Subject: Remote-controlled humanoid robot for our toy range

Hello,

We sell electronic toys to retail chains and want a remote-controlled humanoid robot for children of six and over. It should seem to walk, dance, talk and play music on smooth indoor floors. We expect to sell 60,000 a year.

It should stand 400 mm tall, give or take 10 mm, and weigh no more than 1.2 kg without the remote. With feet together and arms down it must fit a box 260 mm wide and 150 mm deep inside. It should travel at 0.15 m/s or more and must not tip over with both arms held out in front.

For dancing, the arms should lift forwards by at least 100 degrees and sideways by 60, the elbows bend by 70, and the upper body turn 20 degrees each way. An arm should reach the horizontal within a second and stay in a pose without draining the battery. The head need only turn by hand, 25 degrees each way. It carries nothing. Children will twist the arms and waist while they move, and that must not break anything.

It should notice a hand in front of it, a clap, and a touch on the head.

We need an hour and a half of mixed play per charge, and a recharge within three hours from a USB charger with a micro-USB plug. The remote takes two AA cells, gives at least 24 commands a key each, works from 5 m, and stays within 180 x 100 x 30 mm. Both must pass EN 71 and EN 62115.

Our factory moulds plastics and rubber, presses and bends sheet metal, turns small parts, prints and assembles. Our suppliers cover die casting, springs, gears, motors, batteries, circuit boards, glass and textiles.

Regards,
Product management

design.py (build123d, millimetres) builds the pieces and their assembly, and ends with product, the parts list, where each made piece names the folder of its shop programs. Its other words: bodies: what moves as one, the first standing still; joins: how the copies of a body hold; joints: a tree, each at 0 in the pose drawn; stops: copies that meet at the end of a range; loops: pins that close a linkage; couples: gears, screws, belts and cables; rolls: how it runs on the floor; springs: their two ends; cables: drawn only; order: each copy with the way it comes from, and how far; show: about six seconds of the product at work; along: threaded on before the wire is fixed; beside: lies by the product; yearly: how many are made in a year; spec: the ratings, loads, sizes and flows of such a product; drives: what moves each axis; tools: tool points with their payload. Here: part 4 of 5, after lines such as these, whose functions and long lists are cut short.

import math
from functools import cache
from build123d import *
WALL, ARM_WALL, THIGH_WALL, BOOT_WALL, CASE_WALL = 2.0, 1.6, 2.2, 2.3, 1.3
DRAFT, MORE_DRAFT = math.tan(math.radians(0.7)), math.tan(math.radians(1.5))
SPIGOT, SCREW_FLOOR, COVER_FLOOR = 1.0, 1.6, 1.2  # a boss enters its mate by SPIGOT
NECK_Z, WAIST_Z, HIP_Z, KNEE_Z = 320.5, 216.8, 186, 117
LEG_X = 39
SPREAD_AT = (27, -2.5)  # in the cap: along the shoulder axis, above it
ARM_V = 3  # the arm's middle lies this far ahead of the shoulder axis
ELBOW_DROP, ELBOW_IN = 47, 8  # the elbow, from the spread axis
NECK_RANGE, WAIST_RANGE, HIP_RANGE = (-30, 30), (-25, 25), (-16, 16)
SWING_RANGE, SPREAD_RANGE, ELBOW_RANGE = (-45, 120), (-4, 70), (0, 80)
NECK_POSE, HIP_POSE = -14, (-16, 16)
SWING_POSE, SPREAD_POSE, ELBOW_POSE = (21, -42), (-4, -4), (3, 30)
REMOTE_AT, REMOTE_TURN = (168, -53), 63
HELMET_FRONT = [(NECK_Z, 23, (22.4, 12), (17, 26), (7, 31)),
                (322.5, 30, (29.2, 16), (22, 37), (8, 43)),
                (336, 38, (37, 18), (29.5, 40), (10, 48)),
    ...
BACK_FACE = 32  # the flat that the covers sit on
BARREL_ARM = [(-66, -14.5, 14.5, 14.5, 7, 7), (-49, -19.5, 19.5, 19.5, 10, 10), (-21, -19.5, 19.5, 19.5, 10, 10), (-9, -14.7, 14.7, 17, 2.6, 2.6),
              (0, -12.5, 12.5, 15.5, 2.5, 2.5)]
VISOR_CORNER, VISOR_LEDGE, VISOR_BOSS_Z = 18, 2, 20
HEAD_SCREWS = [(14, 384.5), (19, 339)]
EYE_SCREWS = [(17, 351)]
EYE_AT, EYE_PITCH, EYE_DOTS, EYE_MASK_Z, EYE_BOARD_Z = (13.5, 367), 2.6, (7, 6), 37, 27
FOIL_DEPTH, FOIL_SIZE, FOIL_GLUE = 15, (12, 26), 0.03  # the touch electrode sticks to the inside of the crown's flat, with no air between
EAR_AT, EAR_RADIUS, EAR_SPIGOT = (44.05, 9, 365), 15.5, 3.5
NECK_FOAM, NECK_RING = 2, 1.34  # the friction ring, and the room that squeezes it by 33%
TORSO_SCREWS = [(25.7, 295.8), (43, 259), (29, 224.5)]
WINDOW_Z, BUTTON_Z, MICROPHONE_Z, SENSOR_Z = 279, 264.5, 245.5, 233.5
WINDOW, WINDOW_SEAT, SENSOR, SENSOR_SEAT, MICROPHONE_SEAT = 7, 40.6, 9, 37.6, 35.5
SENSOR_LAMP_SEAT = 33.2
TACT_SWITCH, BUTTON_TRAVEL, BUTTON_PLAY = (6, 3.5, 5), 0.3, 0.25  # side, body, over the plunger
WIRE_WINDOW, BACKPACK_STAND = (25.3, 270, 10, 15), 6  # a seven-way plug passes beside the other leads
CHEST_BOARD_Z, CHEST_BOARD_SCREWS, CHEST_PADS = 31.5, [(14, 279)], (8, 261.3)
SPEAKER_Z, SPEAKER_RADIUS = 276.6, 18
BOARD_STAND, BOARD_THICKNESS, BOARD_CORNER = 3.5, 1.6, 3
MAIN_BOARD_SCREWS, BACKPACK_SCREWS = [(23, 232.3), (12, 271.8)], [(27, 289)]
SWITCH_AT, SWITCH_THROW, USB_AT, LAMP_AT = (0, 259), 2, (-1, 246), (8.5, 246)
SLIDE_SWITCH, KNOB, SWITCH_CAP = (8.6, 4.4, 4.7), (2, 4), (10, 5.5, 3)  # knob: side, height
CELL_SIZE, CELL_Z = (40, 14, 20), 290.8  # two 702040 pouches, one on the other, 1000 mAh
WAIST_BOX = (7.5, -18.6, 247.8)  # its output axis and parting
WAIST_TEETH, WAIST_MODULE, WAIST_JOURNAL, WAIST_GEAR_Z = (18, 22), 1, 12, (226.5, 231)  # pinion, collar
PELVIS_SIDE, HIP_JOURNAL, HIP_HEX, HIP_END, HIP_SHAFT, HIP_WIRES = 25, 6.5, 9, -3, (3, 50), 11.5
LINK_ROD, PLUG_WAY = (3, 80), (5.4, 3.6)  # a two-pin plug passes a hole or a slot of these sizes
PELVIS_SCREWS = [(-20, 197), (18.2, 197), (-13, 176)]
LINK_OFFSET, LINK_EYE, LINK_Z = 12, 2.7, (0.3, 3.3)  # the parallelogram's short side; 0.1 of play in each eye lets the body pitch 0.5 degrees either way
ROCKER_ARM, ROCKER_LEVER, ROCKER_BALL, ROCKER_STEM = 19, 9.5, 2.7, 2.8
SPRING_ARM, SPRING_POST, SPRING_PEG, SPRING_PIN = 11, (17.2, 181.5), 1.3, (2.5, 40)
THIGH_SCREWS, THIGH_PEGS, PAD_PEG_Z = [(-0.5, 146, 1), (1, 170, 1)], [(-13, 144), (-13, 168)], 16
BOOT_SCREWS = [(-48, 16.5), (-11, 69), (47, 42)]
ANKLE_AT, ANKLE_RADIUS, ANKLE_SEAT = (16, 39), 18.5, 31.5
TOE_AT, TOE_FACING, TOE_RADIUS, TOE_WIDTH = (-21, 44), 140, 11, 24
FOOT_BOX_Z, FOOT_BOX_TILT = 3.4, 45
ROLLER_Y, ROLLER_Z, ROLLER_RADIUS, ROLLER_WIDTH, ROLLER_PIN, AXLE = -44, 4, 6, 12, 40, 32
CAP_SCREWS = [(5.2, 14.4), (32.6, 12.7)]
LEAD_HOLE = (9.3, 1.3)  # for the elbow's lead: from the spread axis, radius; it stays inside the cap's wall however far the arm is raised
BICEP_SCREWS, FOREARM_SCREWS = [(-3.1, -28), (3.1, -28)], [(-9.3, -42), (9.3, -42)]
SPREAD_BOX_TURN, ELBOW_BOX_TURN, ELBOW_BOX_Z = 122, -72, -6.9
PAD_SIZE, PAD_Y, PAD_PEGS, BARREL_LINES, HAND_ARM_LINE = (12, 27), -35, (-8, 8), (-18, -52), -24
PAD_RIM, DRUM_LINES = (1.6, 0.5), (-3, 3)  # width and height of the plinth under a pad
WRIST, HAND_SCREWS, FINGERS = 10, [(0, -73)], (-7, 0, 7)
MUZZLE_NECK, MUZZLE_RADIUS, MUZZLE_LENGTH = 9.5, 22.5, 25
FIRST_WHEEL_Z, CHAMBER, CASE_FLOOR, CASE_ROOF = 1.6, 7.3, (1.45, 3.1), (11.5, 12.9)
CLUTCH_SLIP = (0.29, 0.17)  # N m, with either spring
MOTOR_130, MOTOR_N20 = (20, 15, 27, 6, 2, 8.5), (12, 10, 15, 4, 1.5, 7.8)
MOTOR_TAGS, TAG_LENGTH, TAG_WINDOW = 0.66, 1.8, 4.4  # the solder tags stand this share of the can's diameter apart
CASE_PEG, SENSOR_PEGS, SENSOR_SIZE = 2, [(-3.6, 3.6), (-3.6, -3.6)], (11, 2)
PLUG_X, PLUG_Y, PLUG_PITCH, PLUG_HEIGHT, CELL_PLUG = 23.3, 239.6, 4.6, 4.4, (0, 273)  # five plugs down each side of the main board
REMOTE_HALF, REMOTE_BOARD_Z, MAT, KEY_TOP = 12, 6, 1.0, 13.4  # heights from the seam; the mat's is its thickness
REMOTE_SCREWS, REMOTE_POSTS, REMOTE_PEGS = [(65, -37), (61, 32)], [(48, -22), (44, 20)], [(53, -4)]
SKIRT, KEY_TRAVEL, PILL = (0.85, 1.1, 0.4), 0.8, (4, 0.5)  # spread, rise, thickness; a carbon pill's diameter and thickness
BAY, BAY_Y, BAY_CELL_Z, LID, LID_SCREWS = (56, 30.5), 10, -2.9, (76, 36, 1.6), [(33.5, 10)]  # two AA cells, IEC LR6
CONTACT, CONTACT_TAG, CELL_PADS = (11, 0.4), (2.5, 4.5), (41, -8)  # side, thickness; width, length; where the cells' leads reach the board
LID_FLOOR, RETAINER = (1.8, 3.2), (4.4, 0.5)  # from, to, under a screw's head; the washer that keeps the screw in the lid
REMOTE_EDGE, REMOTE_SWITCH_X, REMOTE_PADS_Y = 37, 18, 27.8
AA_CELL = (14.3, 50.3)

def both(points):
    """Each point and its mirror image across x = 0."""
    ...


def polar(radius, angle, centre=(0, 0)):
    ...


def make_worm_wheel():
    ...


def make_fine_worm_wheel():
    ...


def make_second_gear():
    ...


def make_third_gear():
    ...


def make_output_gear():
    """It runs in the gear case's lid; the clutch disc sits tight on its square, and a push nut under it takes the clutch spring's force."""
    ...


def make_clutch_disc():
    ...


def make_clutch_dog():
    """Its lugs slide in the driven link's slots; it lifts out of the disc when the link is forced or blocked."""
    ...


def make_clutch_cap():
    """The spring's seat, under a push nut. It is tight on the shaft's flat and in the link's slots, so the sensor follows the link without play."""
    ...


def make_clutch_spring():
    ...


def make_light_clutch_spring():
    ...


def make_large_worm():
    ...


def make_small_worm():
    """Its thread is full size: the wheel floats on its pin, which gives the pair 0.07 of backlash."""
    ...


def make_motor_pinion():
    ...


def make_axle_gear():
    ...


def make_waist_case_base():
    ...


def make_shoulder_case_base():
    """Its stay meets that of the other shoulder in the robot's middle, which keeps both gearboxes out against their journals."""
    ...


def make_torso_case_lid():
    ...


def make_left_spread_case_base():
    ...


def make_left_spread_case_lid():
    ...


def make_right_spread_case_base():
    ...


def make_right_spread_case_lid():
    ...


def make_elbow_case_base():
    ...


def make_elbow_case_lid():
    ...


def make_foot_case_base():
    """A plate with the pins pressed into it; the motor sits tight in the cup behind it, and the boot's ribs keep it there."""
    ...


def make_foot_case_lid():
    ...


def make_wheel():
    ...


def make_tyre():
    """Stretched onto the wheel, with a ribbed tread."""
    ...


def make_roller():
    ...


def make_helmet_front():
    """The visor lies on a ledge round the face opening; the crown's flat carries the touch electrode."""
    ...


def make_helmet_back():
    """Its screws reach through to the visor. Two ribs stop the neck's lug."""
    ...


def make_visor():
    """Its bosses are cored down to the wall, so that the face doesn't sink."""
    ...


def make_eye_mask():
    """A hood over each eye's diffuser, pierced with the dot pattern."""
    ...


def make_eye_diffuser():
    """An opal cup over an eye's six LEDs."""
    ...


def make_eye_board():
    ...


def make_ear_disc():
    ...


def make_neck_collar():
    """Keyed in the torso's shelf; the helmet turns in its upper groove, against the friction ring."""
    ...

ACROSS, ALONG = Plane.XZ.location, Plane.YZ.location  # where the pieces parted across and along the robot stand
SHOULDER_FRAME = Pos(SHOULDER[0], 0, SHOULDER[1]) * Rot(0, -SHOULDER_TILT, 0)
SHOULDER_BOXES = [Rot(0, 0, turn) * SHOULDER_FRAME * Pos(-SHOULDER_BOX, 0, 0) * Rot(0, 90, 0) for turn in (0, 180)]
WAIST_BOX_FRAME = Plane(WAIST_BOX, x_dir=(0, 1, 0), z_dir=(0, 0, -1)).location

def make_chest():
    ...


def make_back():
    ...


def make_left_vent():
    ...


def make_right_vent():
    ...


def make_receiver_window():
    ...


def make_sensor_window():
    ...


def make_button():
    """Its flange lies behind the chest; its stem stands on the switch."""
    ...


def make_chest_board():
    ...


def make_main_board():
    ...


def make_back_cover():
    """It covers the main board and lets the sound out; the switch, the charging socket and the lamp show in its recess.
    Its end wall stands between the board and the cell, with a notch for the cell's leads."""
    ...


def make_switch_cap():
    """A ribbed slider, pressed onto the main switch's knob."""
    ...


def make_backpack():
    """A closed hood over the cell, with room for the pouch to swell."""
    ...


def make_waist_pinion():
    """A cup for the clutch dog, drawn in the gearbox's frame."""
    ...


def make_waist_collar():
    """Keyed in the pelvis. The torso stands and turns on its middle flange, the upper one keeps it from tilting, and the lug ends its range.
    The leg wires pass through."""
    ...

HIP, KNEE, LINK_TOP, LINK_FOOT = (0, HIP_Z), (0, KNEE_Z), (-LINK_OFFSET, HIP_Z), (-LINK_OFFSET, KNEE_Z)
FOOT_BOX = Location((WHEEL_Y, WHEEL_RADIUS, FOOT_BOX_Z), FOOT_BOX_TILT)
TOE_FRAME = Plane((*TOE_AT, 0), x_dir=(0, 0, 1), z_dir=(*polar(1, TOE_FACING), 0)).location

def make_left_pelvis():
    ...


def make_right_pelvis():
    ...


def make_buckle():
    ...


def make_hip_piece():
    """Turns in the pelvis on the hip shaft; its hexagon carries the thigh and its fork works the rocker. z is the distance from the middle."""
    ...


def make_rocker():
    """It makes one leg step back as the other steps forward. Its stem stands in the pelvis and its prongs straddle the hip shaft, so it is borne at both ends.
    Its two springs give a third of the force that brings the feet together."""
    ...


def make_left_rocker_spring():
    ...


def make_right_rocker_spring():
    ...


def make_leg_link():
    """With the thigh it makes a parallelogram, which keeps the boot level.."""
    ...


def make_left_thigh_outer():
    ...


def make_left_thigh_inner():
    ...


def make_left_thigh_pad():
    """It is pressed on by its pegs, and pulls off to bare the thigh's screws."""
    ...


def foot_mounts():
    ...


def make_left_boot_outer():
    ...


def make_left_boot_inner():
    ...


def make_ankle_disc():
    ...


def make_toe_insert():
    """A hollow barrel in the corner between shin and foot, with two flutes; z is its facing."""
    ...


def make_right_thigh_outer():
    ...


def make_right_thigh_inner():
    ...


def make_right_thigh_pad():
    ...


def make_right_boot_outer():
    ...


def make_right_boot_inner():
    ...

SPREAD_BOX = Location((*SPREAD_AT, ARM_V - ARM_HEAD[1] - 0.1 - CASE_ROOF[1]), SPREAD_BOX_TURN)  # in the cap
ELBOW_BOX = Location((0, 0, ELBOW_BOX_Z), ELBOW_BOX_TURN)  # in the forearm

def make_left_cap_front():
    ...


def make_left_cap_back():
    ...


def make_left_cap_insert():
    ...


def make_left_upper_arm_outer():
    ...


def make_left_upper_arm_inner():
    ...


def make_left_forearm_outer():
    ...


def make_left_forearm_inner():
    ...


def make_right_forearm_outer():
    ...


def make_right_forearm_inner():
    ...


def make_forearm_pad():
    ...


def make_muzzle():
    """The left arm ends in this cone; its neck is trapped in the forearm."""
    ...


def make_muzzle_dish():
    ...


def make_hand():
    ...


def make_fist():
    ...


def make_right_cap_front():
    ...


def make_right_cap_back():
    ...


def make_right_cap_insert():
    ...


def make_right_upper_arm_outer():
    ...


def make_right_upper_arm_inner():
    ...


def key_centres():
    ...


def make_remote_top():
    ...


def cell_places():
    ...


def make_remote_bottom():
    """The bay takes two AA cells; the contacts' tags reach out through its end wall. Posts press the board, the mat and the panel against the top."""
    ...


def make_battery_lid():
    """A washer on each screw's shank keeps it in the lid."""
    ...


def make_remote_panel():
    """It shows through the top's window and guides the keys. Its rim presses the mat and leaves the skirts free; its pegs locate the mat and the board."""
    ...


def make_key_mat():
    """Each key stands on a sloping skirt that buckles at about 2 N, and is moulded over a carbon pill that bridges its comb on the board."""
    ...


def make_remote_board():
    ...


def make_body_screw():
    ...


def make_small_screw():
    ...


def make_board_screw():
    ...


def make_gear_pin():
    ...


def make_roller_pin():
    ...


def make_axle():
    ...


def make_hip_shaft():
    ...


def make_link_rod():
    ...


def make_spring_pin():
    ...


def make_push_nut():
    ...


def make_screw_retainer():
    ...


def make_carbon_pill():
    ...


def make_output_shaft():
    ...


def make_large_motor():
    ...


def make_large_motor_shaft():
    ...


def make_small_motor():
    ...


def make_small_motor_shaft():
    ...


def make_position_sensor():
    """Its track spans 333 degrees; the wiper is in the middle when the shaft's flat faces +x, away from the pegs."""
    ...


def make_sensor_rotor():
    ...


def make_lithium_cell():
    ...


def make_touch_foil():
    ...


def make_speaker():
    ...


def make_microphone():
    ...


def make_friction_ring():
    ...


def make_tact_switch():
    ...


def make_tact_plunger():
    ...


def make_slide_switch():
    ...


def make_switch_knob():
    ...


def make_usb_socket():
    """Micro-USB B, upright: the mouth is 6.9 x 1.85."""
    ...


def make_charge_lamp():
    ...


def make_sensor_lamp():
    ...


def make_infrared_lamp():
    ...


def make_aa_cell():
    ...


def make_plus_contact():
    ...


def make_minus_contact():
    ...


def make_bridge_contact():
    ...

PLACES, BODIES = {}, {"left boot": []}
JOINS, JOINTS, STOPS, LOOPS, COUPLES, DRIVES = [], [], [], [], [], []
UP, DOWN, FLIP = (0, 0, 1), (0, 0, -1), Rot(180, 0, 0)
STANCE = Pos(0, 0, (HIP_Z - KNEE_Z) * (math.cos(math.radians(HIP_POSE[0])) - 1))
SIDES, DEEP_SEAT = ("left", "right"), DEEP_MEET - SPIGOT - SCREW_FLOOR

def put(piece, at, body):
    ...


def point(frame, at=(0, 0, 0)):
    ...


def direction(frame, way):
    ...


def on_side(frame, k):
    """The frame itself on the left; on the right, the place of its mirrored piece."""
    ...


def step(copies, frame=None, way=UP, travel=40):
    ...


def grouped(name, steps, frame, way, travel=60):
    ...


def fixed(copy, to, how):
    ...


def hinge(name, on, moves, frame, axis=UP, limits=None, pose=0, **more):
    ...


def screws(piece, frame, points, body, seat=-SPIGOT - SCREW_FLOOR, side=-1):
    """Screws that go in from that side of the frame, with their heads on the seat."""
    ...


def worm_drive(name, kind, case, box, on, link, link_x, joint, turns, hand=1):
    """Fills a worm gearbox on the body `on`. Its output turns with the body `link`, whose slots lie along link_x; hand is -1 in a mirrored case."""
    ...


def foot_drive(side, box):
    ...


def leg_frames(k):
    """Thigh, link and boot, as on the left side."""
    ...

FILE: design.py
def leg(k):
    """The steps that build one leg and fix it to its hip piece."""
    side, title, hand = SIDES[k], SIDES[k].title(), 1 - 2 * k
    thigh, link, boot = leg_frames(k)
    on, seen = (lambda frame: on_side(frame, k)), (lambda points: [(hand * x, y) for x, y in points])
    body, upper = f"{side} boot", f"{side} thigh"
    outer, inner = (put(f"{title} boot {half}", on(boot), body) for half in ("outer", "inner"))
    drive, wheels = foot_drive(side, on(boot * FOOT_BOX))
    roller = on(boot * Pos(ROLLER_Y, ROLLER_RADIUS, ROLLER_Z))
    rollers = [put("Roller", roller * Pos(0, 0, way * (ROLLER_WIDTH / 2 + 0.15)), f"{side} rollers") for way in (1, -1)]
    hinge(f"{side} rollers", body, f"{side} rollers", roller)
    ROLLING.extend([wheels, [f"{side} rollers", *rollers]])
    steps = [step(outer), step(fixed(put("Ankle disc", on(boot * Pos(*ANKLE_AT, ANKLE_SEAT)), body), outer, "glue"), on(boot)),
             *grouped(f"{side} foot drive", drive, on(boot), DOWN),
             screws("Body screw", on(boot), seen(foot_mounts()), body, FOOT_BOX_Z), step(put("Roller pin", roller * Pos(0, 0, -ROLLER_PIN / 2), body), roller, DOWN),
             *(step(copy, roller, DOWN) for copy in rollers),
             step(put("Leg link", on(link) * Pos(2 * k * LINK_OFFSET, 0), f"{side} link"), on(boot), DOWN), step(inner, on(boot), DOWN, 60),
             screws("Body screw", on(boot), seen(BOOT_SCREWS), body, DEEP_SEAT), screws("Body screw", on(boot), seen([LINK_FOOT]), body),
             step(fixed(put("Toe insert", on(boot) * (Plane((-TOE_AT[0], TOE_AT[1], 0), x_dir=(0, 0, -1),
                                                            z_dir=(*polar(1, 180 - TOE_FACING), 0)).location if k else TOE_FRAME), body), outer, "glue"),
                  on(boot * TOE_FRAME), UP, 15)]
    shell = put(f"{title} thigh outer", on(thigh), upper)
    steps += [step(shell, on(thigh)), step(put(f"{title} thigh inner", on(thigh), upper), on(thigh), DOWN), screws("Body screw", on(thigh), [KNEE], upper),
              screws("Body screw", on(thigh), seen(at[:2] for at in THIGH_SCREWS), upper, SPIGOT + SCREW_FLOOR, 1),
              step(fixed(put(f"{title} thigh pad", on(thigh), upper), shell, "press"), on(thigh))]
    hinge(f"{side} hip", *[upper, "pelvis"][::hand], on(thigh * Pos(*HIP)), UP, HIP_RANGE, HIP_POSE[k])  # the chain runs up the left leg and down the right
    hinge(f"{side} knee", *[body, upper][::hand], on(thigh * Pos(*KNEE)))
    hinge(f"{side} link", "pelvis", f"{side} link", on(link * Pos(*LINK_TOP)))
    LOOPS.append({"between": [f"{side} link", body], "at": point(on(boot * Pos(*LINK_FOOT))), "axis": [1, 0, 0]})
    STOPS.extend({"joint": f"{side} hip", "at": end - HIP_POSE[k], "between": [f"{title} thigh inner-1", f"{title} pelvis-1"]} for end in HIP_RANGE)
    return [*grouped(f"{side} leg", steps, on(thigh), UP), screws("Body screw", on(thigh), [HIP], upper, HIP_END + SCREW_FLOOR, 1)]


def lower_body():
    frame, pivot = STANCE * ALONG, STANCE * Pos(0, 0, HIP_Z - ROCKER_LEVER)
    rock = math.degrees(math.asin(-ROCKER_LEVER * math.tan(math.radians(HIP_POSE[0])) / ROCKER_ARM))
    rocker = pivot * Rot(0, 0, rock)
    left, hips = put("Left pelvis", frame, "pelvis"), []
    hinge("rocker", "pelvis", "rocker", pivot)
    for k, side in enumerate(SIDES):
        hip = on_side(leg_frames(k)[0] * Pos(*HIP, -LEG_X), k)
        hips.append(put("Hip piece", hip, f"{side} thigh"))
    # The rocker's balls work in the hips' forks; the ratio is that at the ends of the range
    COUPLES.extend([{"follows": "rocker", "drive": "left hip", "ratio": rock / HIP_POSE[0], "between": ["Rocker-1", hips[0]]},
                    {"follows": "right hip", "drive": "rocker", "ratio": HIP_POSE[1] / rock, "between": [hips[1], "Rocker-1"]}])
    springs = []
    for side, x in zip(SIDES, (SPRING_ARM, -SPRING_ARM)):
        hooks = [Vector(*point(rocker, (x, 0, SPRING_POST[1] - HIP_Z + ROCKER_LEVER))), Vector(*point(frame, (*SPRING_POST, x)))]
        pull = (hooks[1] - hooks[0]).normalized()
        start, end = hooks[0] + pull * SPRING_PEG, hooks[1] - pull * SPRING_PEG
        springs.append(put(f"{side.title()} rocker spring", Plane(start, z_dir=pull).location, "pelvis"))
        SPRINGS.append({"copy": springs[-1], "from": ["rocker", list(start)], "to": ["pelvis", list(end)]})
    rods = [put(piece, frame * Pos(*at, -length / 2), "pelvis") for piece, at, (_, length) in (("Hip shaft", HIP, HIP_SHAFT), ("Link rod", LINK_TOP, LINK_ROD))]
    pin = fixed(put("Spring pin", frame * Pos(*SPRING_POST, -SPRING_PIN[1] / 2), "pelvis"), left, "press")
    inward = lambda *copies: [step(copy, frame, DOWN, 60) for copy in copies]
    hooked = {"put": springs[:1], "path": [direction(frame, (0, 9, 0)), direction(frame, (0, 0, -60))]}  # over the rocker, and down onto its peg
    # The upper halves of the foot leads are laid in now, from the collar to the side holes; each leg plugs onto its own as it goes on
    return [step(left), *inward(hips[0], [*rods, pin], put("Rocker", rocker, "rocker")), hooked,
            *inward(springs[1], put("Waist collar", STANCE, "pelvis"), hips[1], put("Right pelvis", frame, "pelvis")),
            screws("Body screw", frame, PELVIS_SCREWS, "pelvis"),
            step(fixed(put("Buckle", STANCE * ACROSS, "pelvis"), left, "glue"), STANCE * ACROSS, UP, 15), *leg(0), *leg(1)]


def arm_frames(k):
    """Cap, upper arm and forearm."""
    cap = STANCE * SHOULDER_FRAME * Rot(-SWING_POSE[k], 0, 0)
    upper = cap * Pos(SPREAD_AT[0], -ARM_V, SPREAD_AT[1]) * Rot(0, -SPREAD_POSE[k], 0)
    fore = upper * Pos(-ELBOW_IN, 0, -ELBOW_DROP) * Rot(-ELBOW_POSE[k], 0, 0)
    return [on_side(frame, k) for frame in (cap * ACROSS, upper * ALONG, fore * ALONG)]


def forearm(k, frame, upper_x):
    side, title, body = SIDES[k], SIDES[k].title(), f"{SIDES[k]} forearm"
    inner, outer = (put(f"{title} forearm {half}", frame, body) for half in ("inner", "outer"))
    drive, base, motor, MOTORS[f"{side} elbow"] = worm_drive(f"{side} elbow", "elbow", "Elbow", frame * ELBOW_BOX, body, f"{side} upper arm", upper_x,
                                                             f"{side} elbow", 1 - 2 * k)
    fixed(base, inner, "press")
    DRIVES.append({"joint": f"{side} elbow", "by": motor, "rated": 0.05, "peak": CLUTCH_SLIP[1], "speed": 150})
    steps, after = [step(inner), *grouped(f"{side} elbow drive", drive, frame, UP)], []
    if k:
        steps += grouped("fist", [step(put("Hand", frame, body)), step(put("Fist", frame, body), frame, DOWN), screws("Small screw", frame, HAND_SCREWS, body)],
                         frame, UP)
    else:
        end = frame * Pos(0, BARREL_ARM[0][0]) * Rot(90, 0, 0)
        muzzle = put("Muzzle", end, body)
        steps += grouped("muzzle", [step(muzzle), step(fixed(put("Muzzle dish", end * Pos(0, 0, MUZZLE_LENGTH - 2.5), body), muzzle, "glue"), end)], frame, UP)
        for turn in range(0, 360, 90):
            pad = frame * Rot(0, turn, 0) * Pos(0, PAD_Y, BARREL_ARM[1][2] + PAD_RIM[1] + 0.02)
            after.append(step(fixed(put("Forearm pad", pad, body), inner if turn == 180 else outer, "glue"), pad, UP, 10))
    return [*steps, step(outer, frame), screws("Small screw", frame, FOREARM_SCREWS, body), *after]


def arm(k):
    """The steps that build one arm, from the fist to the shoulder's gearbox."""
    side, title, hand = SIDES[k], SIDES[k].title(), 1 - 2 * k
    cap, upper, fore = arm_frames(k)
    seen, shoulder, link = (lambda points: [(hand * x, y) for x, y in points]), f"{side} shoulder", f"{side} upper arm"
    hinge(f"{side} swing", "torso", shoulder, cap, (-1, 0, 0), SWING_RANGE, SWING_POSE[k])
    hinge(f"{side} spread", shoulder, link, upper, (-1, 0, 0), SPREAD_RANGE, SPREAD_POSE[k])
    hinge(f"{side} elbow", link, f"{side} forearm", fore, (0, 0, -hand), ELBOW_RANGE, ELBOW_POSE[k])
    for axis, limits, drawn, pairs in (("swing", SWING_RANGE, SWING_POSE, ((f"{title} cap back-1", "Back-1"), (f"{title} cap front-1", "Chest-1"))),
                                       ("elbow", ELBOW_RANGE, ELBOW_POSE, ((f"{title} forearm inner-1", f"{title} upper arm inner-1"),) * 2)):
        STOPS.extend({"joint": f"{side} {axis}", "at": end - drawn[k], "between": list(pair)} for end, pair in zip(limits, pairs))
    limb = [step(put(f"{title} upper arm inner", upper, link)), *grouped(f"{side} forearm", forearm(k, fore, direction(upper, (1, 0, 0))), upper, UP),
            step(put(f"{title} upper arm outer", upper, link), upper), screws("Small screw", upper, seen(BICEP_SCREWS), link)]
    back, front = (put(f"{title} cap {half}", cap, shoulder) for half in ("back", "front"))
    box = cap * Location((hand * SPREAD_AT[0], *tuple(SPREAD_BOX.position)[1:]), hand * SPREAD_BOX_TURN)
    spread, base, motor, MOTORS[f"{side} spread"] = worm_drive(f"{side} spread", "spread", f"{title} spread", box, shoulder, link, direction(upper, (0, 1, 0)),
                                                               f"{side} spread", hand, hand)
    fixed(base, back, "press")
    DRIVES.append({"joint": f"{side} spread", "by": motor, "rated": 0.12, "peak": CLUTCH_SLIP[1], "speed": 120})
    # The shaft's flat faces down the arm, which keeps the sensor's wiper off the gap in its track through the whole swing
    swing, base, motor, MOTORS[f"{side} swing"] = worm_drive(f"{side} swing", "torso", "Shoulder", STANCE * SHOULDER_BOXES[k], "torso", shoulder,
                                                             direction(cap, (0, -1, 0)), f"{side} swing", -hand)
    DRIVES.append({"joint": f"{side} swing", "by": motor, "rated": 0.15, "peak": CLUTCH_SLIP[0], "speed": 140})
    return [step(back), *grouped(f"{side} spread drive", spread, cap, UP), *grouped(link, limb, cap, UP), *grouped(f"{side} swing drive", swing, cap, UP),
            step(front, cap, UP),
            screws("Small screw", cap, seen(CAP_SCREWS), shoulder), step(fixed(put(f"{title} cap insert", cap, shoulder), front, "glue"), cap, UP, 15)]


HEAD, TORSO = STANCE * Rot(0, 0, NECK_POSE) * ACROSS, STANCE * ACROSS

BOARD_TOP = TORSO * Pos(0, 0, -BACK_FACE - BOARD_STAND - BOARD_THICKNESS)
REMOTE_FRAME = Location((*REMOTE_AT, REMOTE_HALF), REMOTE_TURN)


def head():
    back, front, collar = put("Helmet back", HEAD, "head"), put("Helmet front", HEAD, "head"), put("Neck collar", STANCE, "torso")
    ring = put("Friction ring", STANCE * Pos(0, 0, NECK_Z + WALL + (NECK_RING - NECK_FOAM) / 2), "torso")
    hinge("neck", "torso", "head", STANCE * Pos(0, 0, NECK_Z), UP, NECK_RANGE, NECK_POSE, holds_by=[ring, back])
    STOPS.extend({"joint": "neck", "at": end - NECK_POSE, "between": [back, collar]} for end in NECK_RANGE)
    foil = HEAD * Pos(0, HELMET_FRONT[-1][0] - WALL - DRAFT * FOIL_DEPTH - FOIL_GLUE, FOIL_DEPTH) * Rot(90 + math.degrees(DRAFT), 0, 0)
    ears = [STANCE * Rot(0, 0, NECK_POSE) * Plane((way * EAR_AT[0], *EAR_AT[1:]), x_dir=(0, 1, 0), z_dir=(way, 0, 0)).location for way in (1, -1)]
    face = [step(put("Visor", HEAD, "head")), step(put("Eye mask", HEAD, "head"), HEAD, DOWN),
            step([put("Eye diffuser", HEAD * Pos(*at, EYE_BOARD_Z + BOARD_THICKNESS), "head") for at in both([EYE_AT])], HEAD, DOWN),
            step(put("Eye board", HEAD * Pos(0, 0, EYE_BOARD_Z), "head"), HEAD, DOWN), screws("Small screw", HEAD, both(EYE_SCREWS), "head", EYE_BOARD_Z)]
    return [step(front), step(fixed(put("Touch foil", foil, "head"), front, "glue"), HEAD, DOWN),
            *grouped("neck", [step(collar), {"put": [ring], "in_place": "opened"}], HEAD, DOWN), *grouped("face", face, HEAD, UP),
            step(back, HEAD, DOWN), screws("Body screw", HEAD, both(HEAD_SCREWS), "head", VISOR_BOSS_Z - SCREW_FLOOR),
            *(step(fixed(put("Ear disc", ear, "head"), back, "glue"), ear, UP, 10) for ear in ears)]


def slide_switch(name, frame, on):
    case, knob = put("Slide switch", frame, on), put("Switch knob", frame, name)
    JOINTS.append({"name": name, "type": "slide", "on": on, "moves": name, "at": point(frame), "axis": direction(frame, (1, 0, 0)), "range": [-SWITCH_THROW, 0],
                   "holds_by": [knob, case]})
    STOPS.extend({"joint": name, "at": end, "between": [knob, case]} for end in (-SWITCH_THROW, 0))
    return [case, knob]


def torso():
    chest, back = put("Chest", TORSO, "torso"), put("Back", TORSO, "torso")
    inside, outside = (lambda copy: step(copy, TORSO, DOWN, 60)), (lambda copy: step(copy, TORSO, UP, 20))
    glued = lambda piece, y, z, turn=Pos(), to=chest: fixed(put(piece, TORSO * Pos(0, y, z) * turn, "torso"), to, "glue")
    steps = [step(chest), *(outside(fixed(put(f"{side.title()} vent", TORSO, "torso"), chest, "glue")) for side in SIDES),
             outside(glued("Receiver window", WINDOW_Z, WINDOW_SEAT))]
    lamp = fixed(put("Sensor lamp", TORSO * Pos(0, SENSOR_Z, SENSOR_LAMP_SEAT - 1), "torso"), chest, "press")
    steps += [outside(glued("Sensor window", SENSOR_Z, SENSOR_SEAT)), inside(lamp), inside(glued("Microphone", MICROPHONE_Z, MICROPHONE_SEAT))]
    key = TORSO * Pos(0, BUTTON_Z, CHEST_BOARD_Z + BOARD_THICKNESS)
    board = put("Chest board", TORSO * Pos(0, 0, CHEST_BOARD_Z), "torso")
    button, plunger = put("Button", TORSO * Pos(0, BUTTON_Z), "button"), put("Tact plunger", key, "button")
    switch = fixed(put("Tact switch", key, "torso"), board, "solder")
    JOINTS.append({"name": "button", "type": "slide", "on": "torso", "moves": "button", "at": point(key), "axis": direction(key, DOWN),
                   "range": [-BUTTON_PLAY, BUTTON_TRAVEL], "holds_by": [plunger, switch]})
    STOPS.extend([{"joint": "button", "at": -BUTTON_PLAY, "between": [button, chest]}, {"joint": "button", "at": BUTTON_TRAVEL, "between": [plunger, switch]}])
    steps += [inside(button), *grouped("chest board", [step(board), step([switch, plunger], key)], TORSO, DOWN),
              screws("Board screw", TORSO, both(CHEST_BOARD_SCREWS), "torso", CHEST_BOARD_Z)]

    box, line = STANCE * WAIST_BOX_FRAME, math.degrees(math.atan2(WAIST_BOX[1], WAIST_BOX[0]))
    angle = line + 180 + 180 / WAIST_TEETH[0] + line * WAIST_TEETH[1] / WAIST_TEETH[0]
    pinion = put("Waist pinion", box * Rot(0, 0, 90 - angle), "waist pinion")
    hinge("waist", "pelvis", "torso", STANCE * Pos(0, 0, WAIST_Z), UP, WAIST_RANGE)
    STOPS.extend({"joint": "waist", "at": end, "between": [back, "Waist collar-1"]} for end in WAIST_RANGE)
    hinge("waist pinion", "torso", "waist pinion", box)
    COUPLES.append({"follows": "waist pinion", "drive": "waist", "ratio": -WAIST_TEETH[1] / WAIST_TEETH[0], "between": [pinion, "Waist collar-1"]})
    drive, _, motor, MOTORS["waist"] = worm_drive("waist", "torso", "Waist", box, "torso", "waist pinion", (*polar(1, angle), 0), "waist pinion", 1)
    DRIVES.append({"joint": "waist", "by": motor, "rated": 0.12, "peak": 0.3, "speed": 110})
    steps += grouped("waist drive", [*drive, step(pinion, box, UP, 20)], TORSO, DOWN)
    for name, parts in (("left arm", arm(0)), ("right arm", arm(1)), ("head", head()), ("lower body", lower_body())):
        steps += grouped(name, parts, TORSO, DOWN, 150)
    steps += [*grouped("back", [step(back), step(glued("Speaker", SPEAKER_Z, WALL - BACK_FACE, to=back), TORSO)], TORSO, DOWN),
              screws("Body screw", TORSO, both(TORSO_SCREWS), "torso", DEEP_SEAT)]

    board = put("Main board", BOARD_TOP, "torso")
    switch = slide_switch("main switch", BOARD_TOP * Pos(*SWITCH_AT) * FLIP, "torso")
    fittings = [fixed(put(piece, BOARD_TOP * Pos(*at) * FLIP, "torso"), board, "solder") for piece, at in (("USB socket", USB_AT), ("Charge lamp", LAMP_AT))]
    fixed(switch[0], board, "solder")
    rear = TORSO * Pos(0, 0, -BACK_FACE)
    knob_top = BOARD_TOP * Pos(*SWITCH_AT) * FLIP * Pos(SWITCH_THROW / 2, 0, SLIDE_SWITCH[2] + KNOB[1])
    return [*steps, *grouped("main board", [step(board), inside(switch), inside(fittings)], TORSO, DOWN),
            inside(glued("Lithium cell", CELL_Z, -BACK_FACE, FLIP, back)),  # in its pocket, on foam tape
            inside(put("Back cover", rear, "torso")), screws("Body screw", BOARD_TOP, both(MAIN_BOARD_SCREWS), "torso", -COVER_FLOOR),
            inside(fixed(put("Switch cap", knob_top * Pos(0, 0, -SWITCH_CAP[2] / 2), "main switch"), switch[1], "press")),
            inside(put("Backpack", rear, "torso")), screws("Body screw", rear, both(BACKPACK_SCREWS), "torso", -BACKPACK_STAND - SCREW_FLOOR)]


def remote():
    frame, body = REMOTE_FRAME, "left boot"
    under = lambda copy: step(copy, frame, DOWN)
    top, bottom = put("Remote top", frame, body), put("Remote bottom", frame, body)
    edge = lambda x, depth: frame * Pos(x, REMOTE_EDGE - WALL - depth, 0) * Rot(-90, 0, 0)
    wall = lambda way, y: frame * Plane((way * BAY[0] / 2, y, BAY_CELL_Z), x_dir=(0, 1, 0), z_dir=(-way, 0, 0)).location
    far, near = cell_places()
    contacts = [fixed(put(piece, wall(way, y), body), bottom, "glue") for piece, way,
                y in (("Plus contact", 1, far), ("Minus contact", 1, near), ("Bridge contact", -1, BAY_Y))]
    cells = [put("AA cell", wall(way, y) * Pos(0, 0, BAY[0] - AA_CELL[1] - 1.2), body) for way, y in ((-1, far), (1, near))]
    on_board = frame * Pos(0, 0, REMOTE_BOARD_Z + BOARD_THICKNESS)
    mat, lid = put("Key mat", on_board, body), frame * Pos(0, 0, -REMOTE_HALF)
    pills = [fixed(put("Carbon pill", on_board * Pos(*at, KEY_TRAVEL), body), mat, "overmould") for at in key_centres()]
    lid_screws = screws("Small screw", lid, both(LID_SCREWS), body, LID_FLOOR[0])
    retainers = [fixed(put("Screw retainer", lid * Pos(*at, LID_FLOOR[1] + 0.1), body), screw, "press") for at, screw in zip(both(LID_SCREWS), lid_screws["put"])]
    # The contacts go into the loose bottom, and their leads are soldered to the tags while it lies beside the top
    fitted = [step(bottom), {"put": contacts[:2], "path": [direction(frame, (-CONTACT_TAG[1] - 1, 0, 0)), direction(frame, (0, 0, -30))]}, under(contacts[2])]
    return [step(top, frame), under(put("Remote panel", frame, body)), *grouped("key mat", [step(pills), step(mat, frame)], frame, DOWN),
            under(put("Remote board", frame * Pos(0, 0, REMOTE_BOARD_Z), body)), under(put("Infrared lamp", edge(0, 1.3), body)),
            under(slide_switch("remote switch", edge(REMOTE_SWITCH_X, SLIDE_SWITCH[2] - 0.25), body)),
            *grouped("remote bottom", fitted, frame, DOWN), screws("Body screw", frame, both(REMOTE_SCREWS), body), under(cells),
            *grouped("battery lid", [step(put("Battery lid", lid, body)), lid_screws, step(retainers, frame)], frame, DOWN)]


ROLLING, SPRINGS, MOTORS = [], [], {}
ORDER = torso() + remote()


# ---------------------------------------------------------------- Cables

PIN_PITCH, PAD_PITCH, EYE_PLUG = 1.25, 2.2, (0, 352)  # plugs are 1.25 mm PicoBlade, 1 A a pin
CELL_PITCH, CELL_PLUG_HEIGHT = 2.5, 7  # the cell's is a JST XH, two pins of 3 A for each pole

# Through the torso: side, row and place (in pins from the middle) on the main board's plugs, then the way through the window in the back
TORSO_WAYS = {
    "left spread": (0, 4, 0.5, [(21.5, 263, -36.5), (23, 267.5, -30.5)]),
    "left spread sensor": (0, 4, -2, [(27.5, 268.5, -41.5), (27.5, 271.5, -28.5)]),
    "left elbow": (0, 4, 2.5, [(26.5, 264, -39.5), (27, 268, -27)]),
    "left swing": (0, 3, 1.5, [(21, 258, -44.5), (23, 263, -43.5), (24, 266.5, -29.5), (20, 258, -18.5), (19, 246.5, -12), (21, 232, -6), (24, 229, 8), (31.5, 231, 9)]),
    "left swing sensor": (0, 3, -1, [(24, 258, -43), (22, 266, -39), (22, 270, -29), (5.5, 274, -11)]),
    "waist": (0, 2, 1.5, [(21.5, 253, -44.5), (24.5, 262.5, -42.5), (25, 265.5, -31), (23, 263.5, -27), (18.5, 257, -27), (12, 248.5, -28.5), (2, 248, -28.5)]),
    "waist sensor": (0, 2, -1, [(25.5, 253, -45.5), (25, 265.5, -42.5), (27.5, 270, -30.5), (21, 267.5, -15.5), (12, 259, 5.5)]),
    "chest": (0, 1, 0, [(23, 251, -46), (24.5, 266.5, -45), (24.5, 270.5, -30), (10.5, 276.5, -14.5), (6, 272, 4)]),
    "left foot": (0, 0, 0, [(26.5, 250, -39.5), (28.5, 261.5, -37.5), (26, 264, -30.5), (22, 258, -25), (16.5, 249, -19), (11, 238, -10), (4, 236, -4), (3, 228, -3)]),
    "right spread": (1, 4, 0.5, [(-18.5, 264.5, -42.5), (-23, 269.5, -32)]),
    "right spread sensor": (1, 4, -2, [(-25, 268, -40.5), (-28, 271, -29)]),
    "right elbow": (1, 4, 2.5, [(-29, 262.5, -37), (-27, 267, -29)]),
    "right swing": (1, 3, 1.5, [(-28, 258.5, -42), (-27.5, 263, -39.5), (-23, 264.5, -30), (-14, 263.5, -21), (-14, 260.5, -14), (-14.5, 254, -11), (-16.5, 235, -10),
                               (-24, 229, -9), (-31.5, 231, -9)]),
    "right swing sensor": (1, 3, -1, [(-21, 260.5, -45), (-25, 272.5, -40), (-22.5, 271, -29.5), (-8, 273.5, -10.5)]),
    "head": (1, 2, 0, [(-25.5, 257, -47), (-28.5, 264, -43), (-25, 270.5, -31.5), (-12, 289, -12.5), (-8, 296.5, -4.5)]),
    "speaker": (1, 1, 0, [(-22, 248.5, -43.5), (-25.5, 265.5, -42), (-24, 268.5, -30.5), (-19.5, 271.5, -23)]),
    "right foot": (1, 0, 0, [(-24.5, 245.5, -44.5), (-27.5, 264.5, -40), (-24, 264.5, -28.5), (-9.5, 262.5, -17), (10.5, 259.5, -13.5), (12, 242.5, -12.5),
                             (7, 236.5, -9), (0, 236, -4), (-2, 228, -3)]),
}
# Under the left shoulder's journal and round a service loop: 95 mm from the window to the journal, where the raised arm needs 67
ARM_LOOP = [(33, 269, -17), (38.5, 267, -3), (38.5, 267.5, 12), (34, 264, 26), (29, 270, 29), (30, 277, 22)]
# In the left cap, from the journal's groove on, and down the left arm and leg
CAP_WAYS = {
    "spread": [(7.5, -1.5, 7), (7, -10.5, 23), (7.5, -20.5, -10)],
    "spread sensor": [(8.5, 1.5, 6.5), (6.5, 10, -22.5), (15.5, 9.5, -23), (19, 7.5, -22.5), (21.5, 0, -21.8, PIN_PITCH)],
    "elbow": [(10.5, 0.5, 6.5), (12.5, 0, 20.5), (22.5, -12.5, 20.5)],
}
UPPER_ARM_WAY = [(-5.5, -LEAD_HOLE[0], 0), (-2, -11.5, -0.5), (0, -17, -0.5), (0, -28.5, 2), (-2, -33.5, -1.4)]
FOREARM_WAY = [(-7, 8, 7), (-9, 1.5, 8.5), (-7.5, -8, 9), (-6.5, -24, 11), (-1.5, -41, 4)]
PELVIS_WAY = [(3, 210, 4.5), (8, 197.5, 16), (11, 188, 20.5), (11.5, 186.5, 22.5), (11, 185, 29)]
THIGH_WAY = [(10, 179.5, -1.5), (6.5, 158.5, 0.5), (4.5, 140, 0.5)]
BOOT_WAY = [(4.5, 123, 1), (3, 106.5, 0.5), (-1.5, 69, -4.5), (2, 42, -20), (8.5, 32.5, -28)]
HEAD_WAY = [(-5.5, 321, 8.5), (-4, 331, 13.5)]
FOIL_WAY = [(0, 376, 26.5), (-1.5, 384.5, 7), (-0.5, 396, 0), (0, 399.6, 2), (0, 400.1, 6)]
CELL_WAYS = [[(38, 14, 1), (52, 10, -3), (58, -4, -5), (52, -14, -4), (43, -12, 1)], [(38, 3, 0), (50, 4, -6), (55, -5, -7), (48, -10, -6), (42, -6, 0)]]  # slack, to open the remote
CHEST_WAYS = [[(*CHEST_PADS, CHEST_BOARD_Z, PAD_PITCH), (4, 259, 29.5), (3, 251, 30), (0, MICROPHONE_Z, MICROPHONE_SEAT - 2.7, 3)],
              [(-CHEST_PADS[0], CHEST_PADS[1], CHEST_BOARD_Z, PAD_PITCH), (-7, 257, 29.5), (-5.5, 251, 30), (-5.5, 238, 29), (-3, 234.5, 27.5),
               (0, SENSOR_Z, SENSOR_LAMP_SEAT - 5.2, 2.5)]]


MOTOR_CORES, SENSOR_CORES, PAIR = ("red", "black"), ("orange", "yellow", "green"), ("blue", "white")
CHEST_CORES, HEAD_CORES = ("red", "black", "white", "yellow", "green", "blue"), ("red", "black", "yellow", "white")


def cable(diameter, colours, *runs):
    """The cores of a bundle of that diameter, through runs of (body, frame, points in that frame).
    At a point with a fourth number they fan out to a row of terminals of that pitch."""
    stations = [(body, frame, at) for body, frame, points in runs for at in points]
    places = [Vector(*point(frame, at[:3])) for _, frame, at in stations]
    legs = [(b - a).normalized() for a, b in zip(places, places[1:])]
    sections = []
    for place, before, after in zip(places, legs[:1] + legs, legs + legs[-1:]):
        way = (before + after).normalized()
        across = sections[-1].x_dir if sections else Plane(place, z_dir=way).x_dir
        sections.append(Plane(place, x_dir=across - way * across.dot(way), z_dir=way))
    count = len(colours)
    share = math.sin(math.pi / count)
    core = diameter * share / (1 + share) if count > 1 else diameter

    def through(k):
        for (body, frame, (x, y, z, *pitch)), section in zip(stations, sections):
            at = (point(frame, (x + pitch[0] * ((count - 1) / 2 - k), y, z)) if pitch
                  else point(section.location, (*polar((diameter - core) / 2, 360 * k / count), 0)))
            yield [body, at, direction(section.location, UP)]

    return [{"d": round(core, 1), "finish": f"{colour} plastic", "through": list(through(k))} for k, colour in enumerate(colours)]


def cables():
    board_z = -BACK_FACE - BOARD_STAND - BOARD_THICKNESS
    plug_z = board_z - PLUG_HEIGHT
    plugged = lambda x, y, z, pitch=PIN_PITCH: [(x, y, z - PLUG_HEIGHT, pitch), (x, y, z, pitch)]

    def from_board(name, *end):
        k, row, place, way = TORSO_WAYS[name]
        return "torso", TORSO, [*plugged((1 - 2 * k) * PLUG_X + PIN_PITCH * place, PLUG_Y + row * PLUG_PITCH, board_z)[::-1], *way, *end]

    def to_motor(name, body, motor=MOTOR_130):
        return body, MOTORS[name], [(0, 0, -motor[2] - TAG_LENGTH, MOTOR_TAGS * motor[0])]

    def to_sensor(box, x):
        return "torso", STANCE * box, [(x, 0, -CASE_FLOOR[1] - SENSOR_SIZE[1], PIN_PITCH)]

    leads = []
    for k, side in enumerate(SIDES):
        hand, (cap, upper, fore), (thigh, _, boot) = 1 - 2 * k, arm_frames(k), leg_frames(k)
        seen = lambda points: [(hand * x, *rest) for x, *rest in points]
        to_cap = lambda name, lane: [
            from_board(f"{side} {name}", *seen((x + 1.4 * lane, y, z) for x, y, z in ARM_LOOP)),
            (f"{side} shoulder", cap, seen([*((x, 1.35 * lane, z) for x, z in ((-12, 10), (-9.5, 7.1), (-6.5, 6.7), (1, 6.4))), *CAP_WAYS[name]]))]
        leads += [cable(1.2, MOTOR_CORES, *to_cap("spread", -1), to_motor(f"{side} spread", f"{side} shoulder", MOTOR_N20)),
                  cable(1.2, SENSOR_CORES, *to_cap("spread sensor", 1)),
                  cable(1.2, PAIR, *to_cap("elbow", 0), (f"{side} upper arm", upper, seen(UPPER_ARM_WAY)),
                        (f"{side} forearm", fore, seen(FOREARM_WAY)), to_motor(f"{side} elbow", f"{side} forearm", MOTOR_N20)),
                  cable(1.4, MOTOR_CORES, from_board(f"{side} swing"), to_motor(f"{side} swing", "torso")),
                  cable(1.2, SENSOR_CORES, from_board(f"{side} swing sensor"), to_sensor(SHOULDER_BOXES[k], -3)),
                  cable(1.4, MOTOR_CORES, from_board(f"{side} foot"), ("pelvis", on_side(STANCE * ALONG, k), seen(PELVIS_WAY)),
                        (f"{side} thigh", on_side(thigh, k), seen(THIGH_WAY)),
                        (f"{side} boot", on_side(boot, k), seen(BOOT_WAY)), to_motor(f"{side} foot", f"{side} boot"))]
    to_remote_board = lambda colours, x, y, z, over: cable(len(colours), colours, ("left boot", REMOTE_FRAME, [(x, y, z, PAD_PITCH), (x, over, REMOTE_BOARD_Z, PAD_PITCH)]))
    plug_top, cell_end = board_z - CELL_PLUG_HEIGHT, CELL_Z - CELL_SIZE[2] / 2
    to_cell = [(*CELL_PLUG, z, CELL_PITCH) for z in (board_z, plug_top - 1)]
    to_cell += [(0, CELL_PLUG[1] + 2, plug_top - 3, 2), (0, CELL_PLUG[1] + 3.4, plug_top, 1.5), (0, CELL_PLUG[1] + 3.4, board_z - 1.9, 1.5), (0, cell_end, board_z - 1, 1.5)]
    tag = BAY[0] / 2 + CONTACT_TAG[1]
    from_cells = [[(tag, y, BAY_CELL_Z + CONTACT[0] / 2 - CONTACT[1] / 2), *way, (CELL_PADS[0], CELL_PADS[1] + shift, REMOTE_BOARD_Z)]
                  for y, way, shift in zip(cell_places(), CELL_WAYS, (-PAD_PITCH, PAD_PITCH))]
    leads += [cable(1.4, MOTOR_CORES, from_board("waist"), to_motor("waist", "torso")),
              cable(1.2, SENSOR_CORES, from_board("waist sensor"), to_sensor(WAIST_BOX_FRAME, 3.5)),
              cable(1.6, CHEST_CORES, from_board("chest", *plugged(0, WINDOW_Z, CHEST_BOARD_Z))),
              cable(1.2, PAIR, from_board("speaker", (-11, SPEAKER_Z, 5.4 - BACK_FACE, 4))),
              cable(1.6, HEAD_CORES, from_board("head"), ("head", HEAD, [*HEAD_WAY, *plugged(*EYE_PLUG, EYE_BOARD_Z)])), cable(0.8, ["white"], ("head", HEAD, FOIL_WAY)),
              *(cable(1.2, PAIR, ("torso", TORSO, way)) for way in CHEST_WAYS),
              cable(3.5, ("red", "black", "white", "black", "red"), ("torso", TORSO, to_cell)),
              *(cable(1, [colour], ("left boot", REMOTE_FRAME, way)) for colour, way in zip(MOTOR_CORES, from_cells)),
              *(to_remote_board(PAIR, x, REMOTE_EDGE - 7, 0.5, REMOTE_PADS_Y) for x in (0, REMOTE_SWITCH_X))]
    return [core for lead in leads for core in lead]


if __name__ == "__main__":
    assembly = Compound(children=[
        *[at * make_chest() for at in PLACES["Chest"]],  # Chest
        *[at * make_back() for at in PLACES["Back"]],  # Back
        *[at * make_left_vent() for at in PLACES["Left vent"]],  # Left vent
        *[at * make_right_vent() for at in PLACES["Right vent"]],  # Right vent
        *[at * make_receiver_window() for at in PLACES["Receiver window"]],  # Receiver window
        *[at * make_sensor_window() for at in PLACES["Sensor window"]],  # Sensor window
        *[at * make_sensor_lamp() for at in PLACES["Sensor lamp"]],  # Sensor lamp
        *[at * make_microphone() for at in PLACES["Microphone"]],  # Microphone
        *[at * make_chest_board() for at in PLACES["Chest board"]],  # Chest board
        *[at * make_button() for at in PLACES["Button"]],  # Button
        *[at * make_tact_plunger() for at in PLACES["Tact plunger"]],  # Tact plunger
        *[at * make_tact_switch() for at in PLACES["Tact switch"]],  # Tact switch
        *[at * make_board_screw() for at in PLACES["Board screw"]],  # Board screw
        *[at * make_waist_pinion() for at in PLACES["Waist pinion"]],  # Waist pinion
        *[at * make_waist_case_base() for at in PLACES["Waist case base"]],  # Waist case base
        *[at * make_shoulder_case_base() for at in PLACES["Shoulder case base"]],  # Shoulder case base
        *[at * make_torso_case_lid() for at in PLACES["Torso case lid"]],  # Torso case lid
        *[at * make_output_gear() for at in PLACES["Output gear"]],  # Output gear
        *[at * make_output_shaft() for at in PLACES["Output shaft"]],  # Output shaft
        *[at * make_third_gear() for at in PLACES["Third gear"]],  # Third gear
        *[at * make_second_gear() for at in PLACES["Second gear"]],  # Second gear
        *[at * make_worm_wheel() for at in PLACES["Worm wheel"]],  # Worm wheel
        *[at * make_fine_worm_wheel() for at in PLACES["Fine worm wheel"]],  # Fine worm wheel
        *[at * make_large_motor() for at in PLACES["Large motor"]],  # Large motor
        *[at * make_large_motor_shaft() for at in PLACES["Large motor shaft"]],  # Large motor shaft
        *[at * make_large_worm() for at in PLACES["Large worm"]],  # Large worm
        *[at * make_gear_pin() for at in PLACES["Gear pin"]],  # Gear pin
        *[at * make_small_screw() for at in PLACES["Small screw"]],  # Small screw
        *[at * make_position_sensor() for at in PLACES["Position sensor"]],  # Position sensor
        *[at * make_sensor_rotor() for at in PLACES["Sensor rotor"]],  # Sensor rotor
        *[at * make_clutch_disc() for at in PLACES["Clutch disc"]],  # Clutch disc
        *[at * make_clutch_dog() for at in PLACES["Clutch dog"]],  # Clutch dog
        *[at * make_clutch_cap() for at in PLACES["Clutch cap"]],  # Clutch cap
        *[at * make_push_nut() for at in PLACES["Push nut"]],  # Push nut
        *[at * make_clutch_spring() for at in PLACES["Clutch spring"]],  # Clutch spring
        *[at * make_light_clutch_spring() for at in PLACES["Light clutch spring"]],  # Light clutch spring
        *[at * make_left_upper_arm_inner() for at in PLACES["Left upper arm inner"]],  # Left upper arm inner
        *[at * make_left_forearm_inner() for at in PLACES["Left forearm inner"]],  # Left forearm inner
        *[at * make_left_forearm_outer() for at in PLACES["Left forearm outer"]],  # Left forearm outer
        *[at * make_elbow_case_base() for at in PLACES["Elbow case base"]],  # Elbow case base
        *[at * make_elbow_case_lid() for at in PLACES["Elbow case lid"]],  # Elbow case lid
        *[at * make_small_motor() for at in PLACES["Small motor"]],  # Small motor
        *[at * make_small_motor_shaft() for at in PLACES["Small motor shaft"]],  # Small motor shaft
        *[at * make_small_worm() for at in PLACES["Small worm"]],  # Small worm
        *[at * make_muzzle() for at in PLACES["Muzzle"]],  # Muzzle
        *[at * make_muzzle_dish() for at in PLACES["Muzzle dish"]],  # Muzzle dish
        *[at * make_forearm_pad() for at in PLACES["Forearm pad"]],  # Forearm pad
        *[at * make_left_upper_arm_outer() for at in PLACES["Left upper arm outer"]],  # Left upper arm outer
        *[at * make_left_cap_back() for at in PLACES["Left cap back"]],  # Left cap back
        *[at * make_left_cap_front() for at in PLACES["Left cap front"]],  # Left cap front
        *[at * make_left_spread_case_base() for at in PLACES["Left spread case base"]],  # Left spread case base
        *[at * make_left_spread_case_lid() for at in PLACES["Left spread case lid"]],  # Left spread case lid
        *[at * make_left_cap_insert() for at in PLACES["Left cap insert"]],  # Left cap insert
        *[at * make_right_upper_arm_inner() for at in PLACES["Right upper arm inner"]],  # Right upper arm inner
        *[at * make_right_forearm_inner() for at in PLACES["Right forearm inner"]],  # Right forearm inner
        *[at * make_right_forearm_outer() for at in PLACES["Right forearm outer"]],  # Right forearm outer
        *[at * make_hand() for at in PLACES["Hand"]],  # Hand
        *[at * make_fist() for at in PLACES["Fist"]],  # Fist
        *[at * make_right_upper_arm_outer() for at in PLACES["Right upper arm outer"]],  # Right upper arm outer
        *[at * make_right_cap_back() for at in PLACES["Right cap back"]],  # Right cap back
        *[at * make_right_cap_front() for at in PLACES["Right cap front"]],  # Right cap front
        *[at * make_right_spread_case_base() for at in PLACES["Right spread case base"]],  # Right spread case base
        *[at * make_right_spread_case_lid() for at in PLACES["Right spread case lid"]],  # Right spread case lid
        *[at * make_right_cap_insert() for at in PLACES["Right cap insert"]],  # Right cap insert
        *[at * make_helmet_back() for at in PLACES["Helmet back"]],  # Helmet back
        *[at * make_helmet_front() for at in PLACES["Helmet front"]],  # Helmet front
        *[at * make_neck_collar() for at in PLACES["Neck collar"]],  # Neck collar
        *[at * make_friction_ring() for at in PLACES["Friction ring"]],  # Friction ring
        *[at * make_visor() for at in PLACES["Visor"]],  # Visor
        *[at * make_eye_mask() for at in PLACES["Eye mask"]],  # Eye mask
        *[at * make_eye_diffuser() for at in PLACES["Eye diffuser"]],  # Eye diffuser
        *[at * make_eye_board() for at in PLACES["Eye board"]],  # Eye board
        *[at * make_touch_foil() for at in PLACES["Touch foil"]],  # Touch foil
        *[at * make_body_screw() for at in PLACES["Body screw"]],  # Body screw
        *[at * make_ear_disc() for at in PLACES["Ear disc"]],  # Ear disc
        *[at * make_left_pelvis() for at in PLACES["Left pelvis"]],  # Left pelvis
        *[at * make_hip_piece() for at in PLACES["Hip piece"]],  # Hip piece
        *[at * make_left_rocker_spring() for at in PLACES["Left rocker spring"]],  # Left rocker spring
        *[at * make_right_rocker_spring() for at in PLACES["Right rocker spring"]],  # Right rocker spring
        *[at * make_hip_shaft() for at in PLACES["Hip shaft"]],  # Hip shaft
        *[at * make_link_rod() for at in PLACES["Link rod"]],  # Link rod
        *[at * make_spring_pin() for at in PLACES["Spring pin"]],  # Spring pin
        *[at * make_rocker() for at in PLACES["Rocker"]],  # Rocker
        *[at * make_waist_collar() for at in PLACES["Waist collar"]],  # Waist collar
        *[at * make_right_pelvis() for at in PLACES["Right pelvis"]],  # Right pelvis
        *[at * make_buckle() for at in PLACES["Buckle"]],  # Buckle
        *[at * make_left_boot_outer() for at in PLACES["Left boot outer"]],  # Left boot outer
        *[at * make_left_boot_inner() for at in PLACES["Left boot inner"]],  # Left boot inner
        *[at * make_foot_case_base() for at in PLACES["Foot case base"]],  # Foot case base
        *[at * make_foot_case_lid() for at in PLACES["Foot case lid"]],  # Foot case lid
        *[at * make_axle() for at in PLACES["Axle"]],  # Axle
        *[at * make_axle_gear() for at in PLACES["Axle gear"]],  # Axle gear
        *[at * make_motor_pinion() for at in PLACES["Motor pinion"]],  # Motor pinion
        *[at * make_wheel() for at in PLACES["Wheel"]],  # Wheel
        *[at * make_tyre() for at in PLACES["Tyre"]],  # Tyre
        *[at * make_roller() for at in PLACES["Roller"]],  # Roller
        *[at * make_ankle_disc() for at in PLACES["Ankle disc"]],  # Ankle disc
        *[at * make_roller_pin() for at in PLACES["Roller pin"]],  # Roller pin
        *[at * make_leg_link() for at in PLACES["Leg link"]],  # Leg link
        *[at * make_toe_insert() for at in PLACES["Toe insert"]],  # Toe insert
        *[at * make_left_thigh_outer() for at in PLACES["Left thigh outer"]],  # Left thigh outer
        *[at * make_left_thigh_inner() for at in PLACES["Left thigh inner"]],  # Left thigh inner
        *[at * make_left_thigh_pad() for at in PLACES["Left thigh pad"]],  # Left thigh pad
        *[at * make_right_boot_outer() for at in PLACES["Right boot outer"]],  # Right boot outer
        *[at * make_right_boot_inner() for at in PLACES["Right boot inner"]],  # Right boot inner
        *[at * make_right_thigh_outer() for at in PLACES["Right thigh outer"]],  # Right thigh outer
        *[at * make_right_thigh_inner() for at in PLACES["Right thigh inner"]],  # Right thigh inner
        *[at * make_right_thigh_pad() for at in PLACES["Right thigh pad"]],  # Right thigh pad
        *[at * make_speaker() for at in PLACES["Speaker"]],  # Speaker
        *[at * make_main_board() for at in PLACES["Main board"]],  # Main board
        *[at * make_slide_switch() for at in PLACES["Slide switch"]],  # Slide switch
        *[at * make_switch_knob() for at in PLACES["Switch knob"]],  # Switch knob
        *[at * make_switch_cap() for at in PLACES["Switch cap"]],  # Switch cap
        *[at * make_usb_socket() for at in PLACES["USB socket"]],  # USB socket
        *[at * make_charge_lamp() for at in PLACES["Charge lamp"]],  # Charge lamp
        *[at * make_lithium_cell() for at in PLACES["Lithium cell"]],  # Lithium cell
        *[at * make_back_cover() for at in PLACES["Back cover"]],  # Back cover
        *[at * make_backpack() for at in PLACES["Backpack"]],  # Backpack
        *[at * make_remote_top() for at in PLACES["Remote top"]],  # Remote top
        *[at * make_remote_bottom() for at in PLACES["Remote bottom"]],  # Remote bottom
        *[at * make_plus_contact() for at in PLACES["Plus contact"]],  # Plus contact
        *[at * make_minus_contact() for at in PLACES["Minus contact"]],  # Minus contact
        *[at * make_bridge_contact() for at in PLACES["Bridge contact"]],  # Bridge contact
        *[at * make_aa_cell() for at in PLACES["AA cell"]],  # AA cell
        *[at * make_remote_panel() for at in PLACES["Remote panel"]],  # Remote panel
        *[at * make_key_mat() for at in PLACES["Key mat"]],  # Key mat
        *[at * make_carbon_pill() for at in PLACES["Carbon pill"]],  # Carbon pill
        *[at * make_remote_board() for at in PLACES["Remote board"]],  # Remote board
        *[at * make_infrared_lamp() for at in PLACES["Infrared lamp"]],  # Infrared lamp
        *[at * make_battery_lid() for at in PLACES["Battery lid"]],  # Battery lid
        *[at * make_screw_retainer() for at in PLACES["Screw retainer"]],  # Screw retainer
    ])

WHITE, BLACK, GREY, TURQUOISE = "white plastic", "black plastic", "#4a504f plastic", "#3f9fc0 plastic"
MADE = [  # material, finish, pieces
    ("ABS", WHITE, ["Helmet front", "Helmet back", "Chest", "Back", "Back cover", "Button", "Left pelvis", "Right pelvis", "Hand", "Remote top", "Remote bottom",
                    "Battery lid"]),
    ("ABS", WHITE, [f"{side} {piece}" for side in ("Left", "Right") for piece in (
        "cap front", "cap back", "upper arm outer", "upper arm inner", "forearm outer", "forearm inner", "thigh outer", "thigh inner", "boot outer", "boot inner")]),
    ("ABS", BLACK, ["Ear disc", "Eye mask", "Backpack", "Remote panel"]),
    ("ABS", GREY, ["Left vent", "Right vent", "Buckle", "Left thigh pad", "Right thigh pad", "Ankle disc", "Forearm pad", "Muzzle", "Muzzle dish",
                   "Fist", "Switch cap"]),
    ("ABS", TURQUOISE, ["Left cap insert", "Right cap insert", "Toe insert"]),
    ("ABS", "light grey plastic", ["Waist case base", "Shoulder case base", "Torso case lid",
                                   *(f"{case} case {half}" for case in ("Left spread", "Right spread", "Elbow", "Foot") for half in ("base", "lid"))]),
    ("PC", "#141414 plastic", ["Visor", "Receiver window", "Sensor window"]),  # smoked
    ("PS", "#f2efe6 plastic", ["Eye diffuser"]),  # opal
    ("acetal (POM)", WHITE, ["Worm wheel", "Fine worm wheel", "Clutch dog", "Clutch cap", "Motor pinion", "Axle gear", "Waist collar", "Neck collar", "Rocker", "Leg link",
                             "Wheel", "Roller"]),
    ("PA6", WHITE, ["Large worm", "Small worm", "Clutch disc", "Waist pinion"]),  # they rub on acetal
    ("PA6-GF30", GREY, ["Second gear", "Third gear", "Output gear", "Hip piece"]),  # the teeth bear 63 MPa when a clutch slips
    ("TPE", "black rubber", ["Tyre"]),
    ("silicone", "#1b4fb0 rubber", ["Key mat"]),
    ("spring steel", "steel", ["Clutch spring", "Light clutch spring", "Left rocker spring", "Right rocker spring"]),
    ("FR4", "green plastic", ["Main board", "Chest board", "Eye board", "Remote board"])]
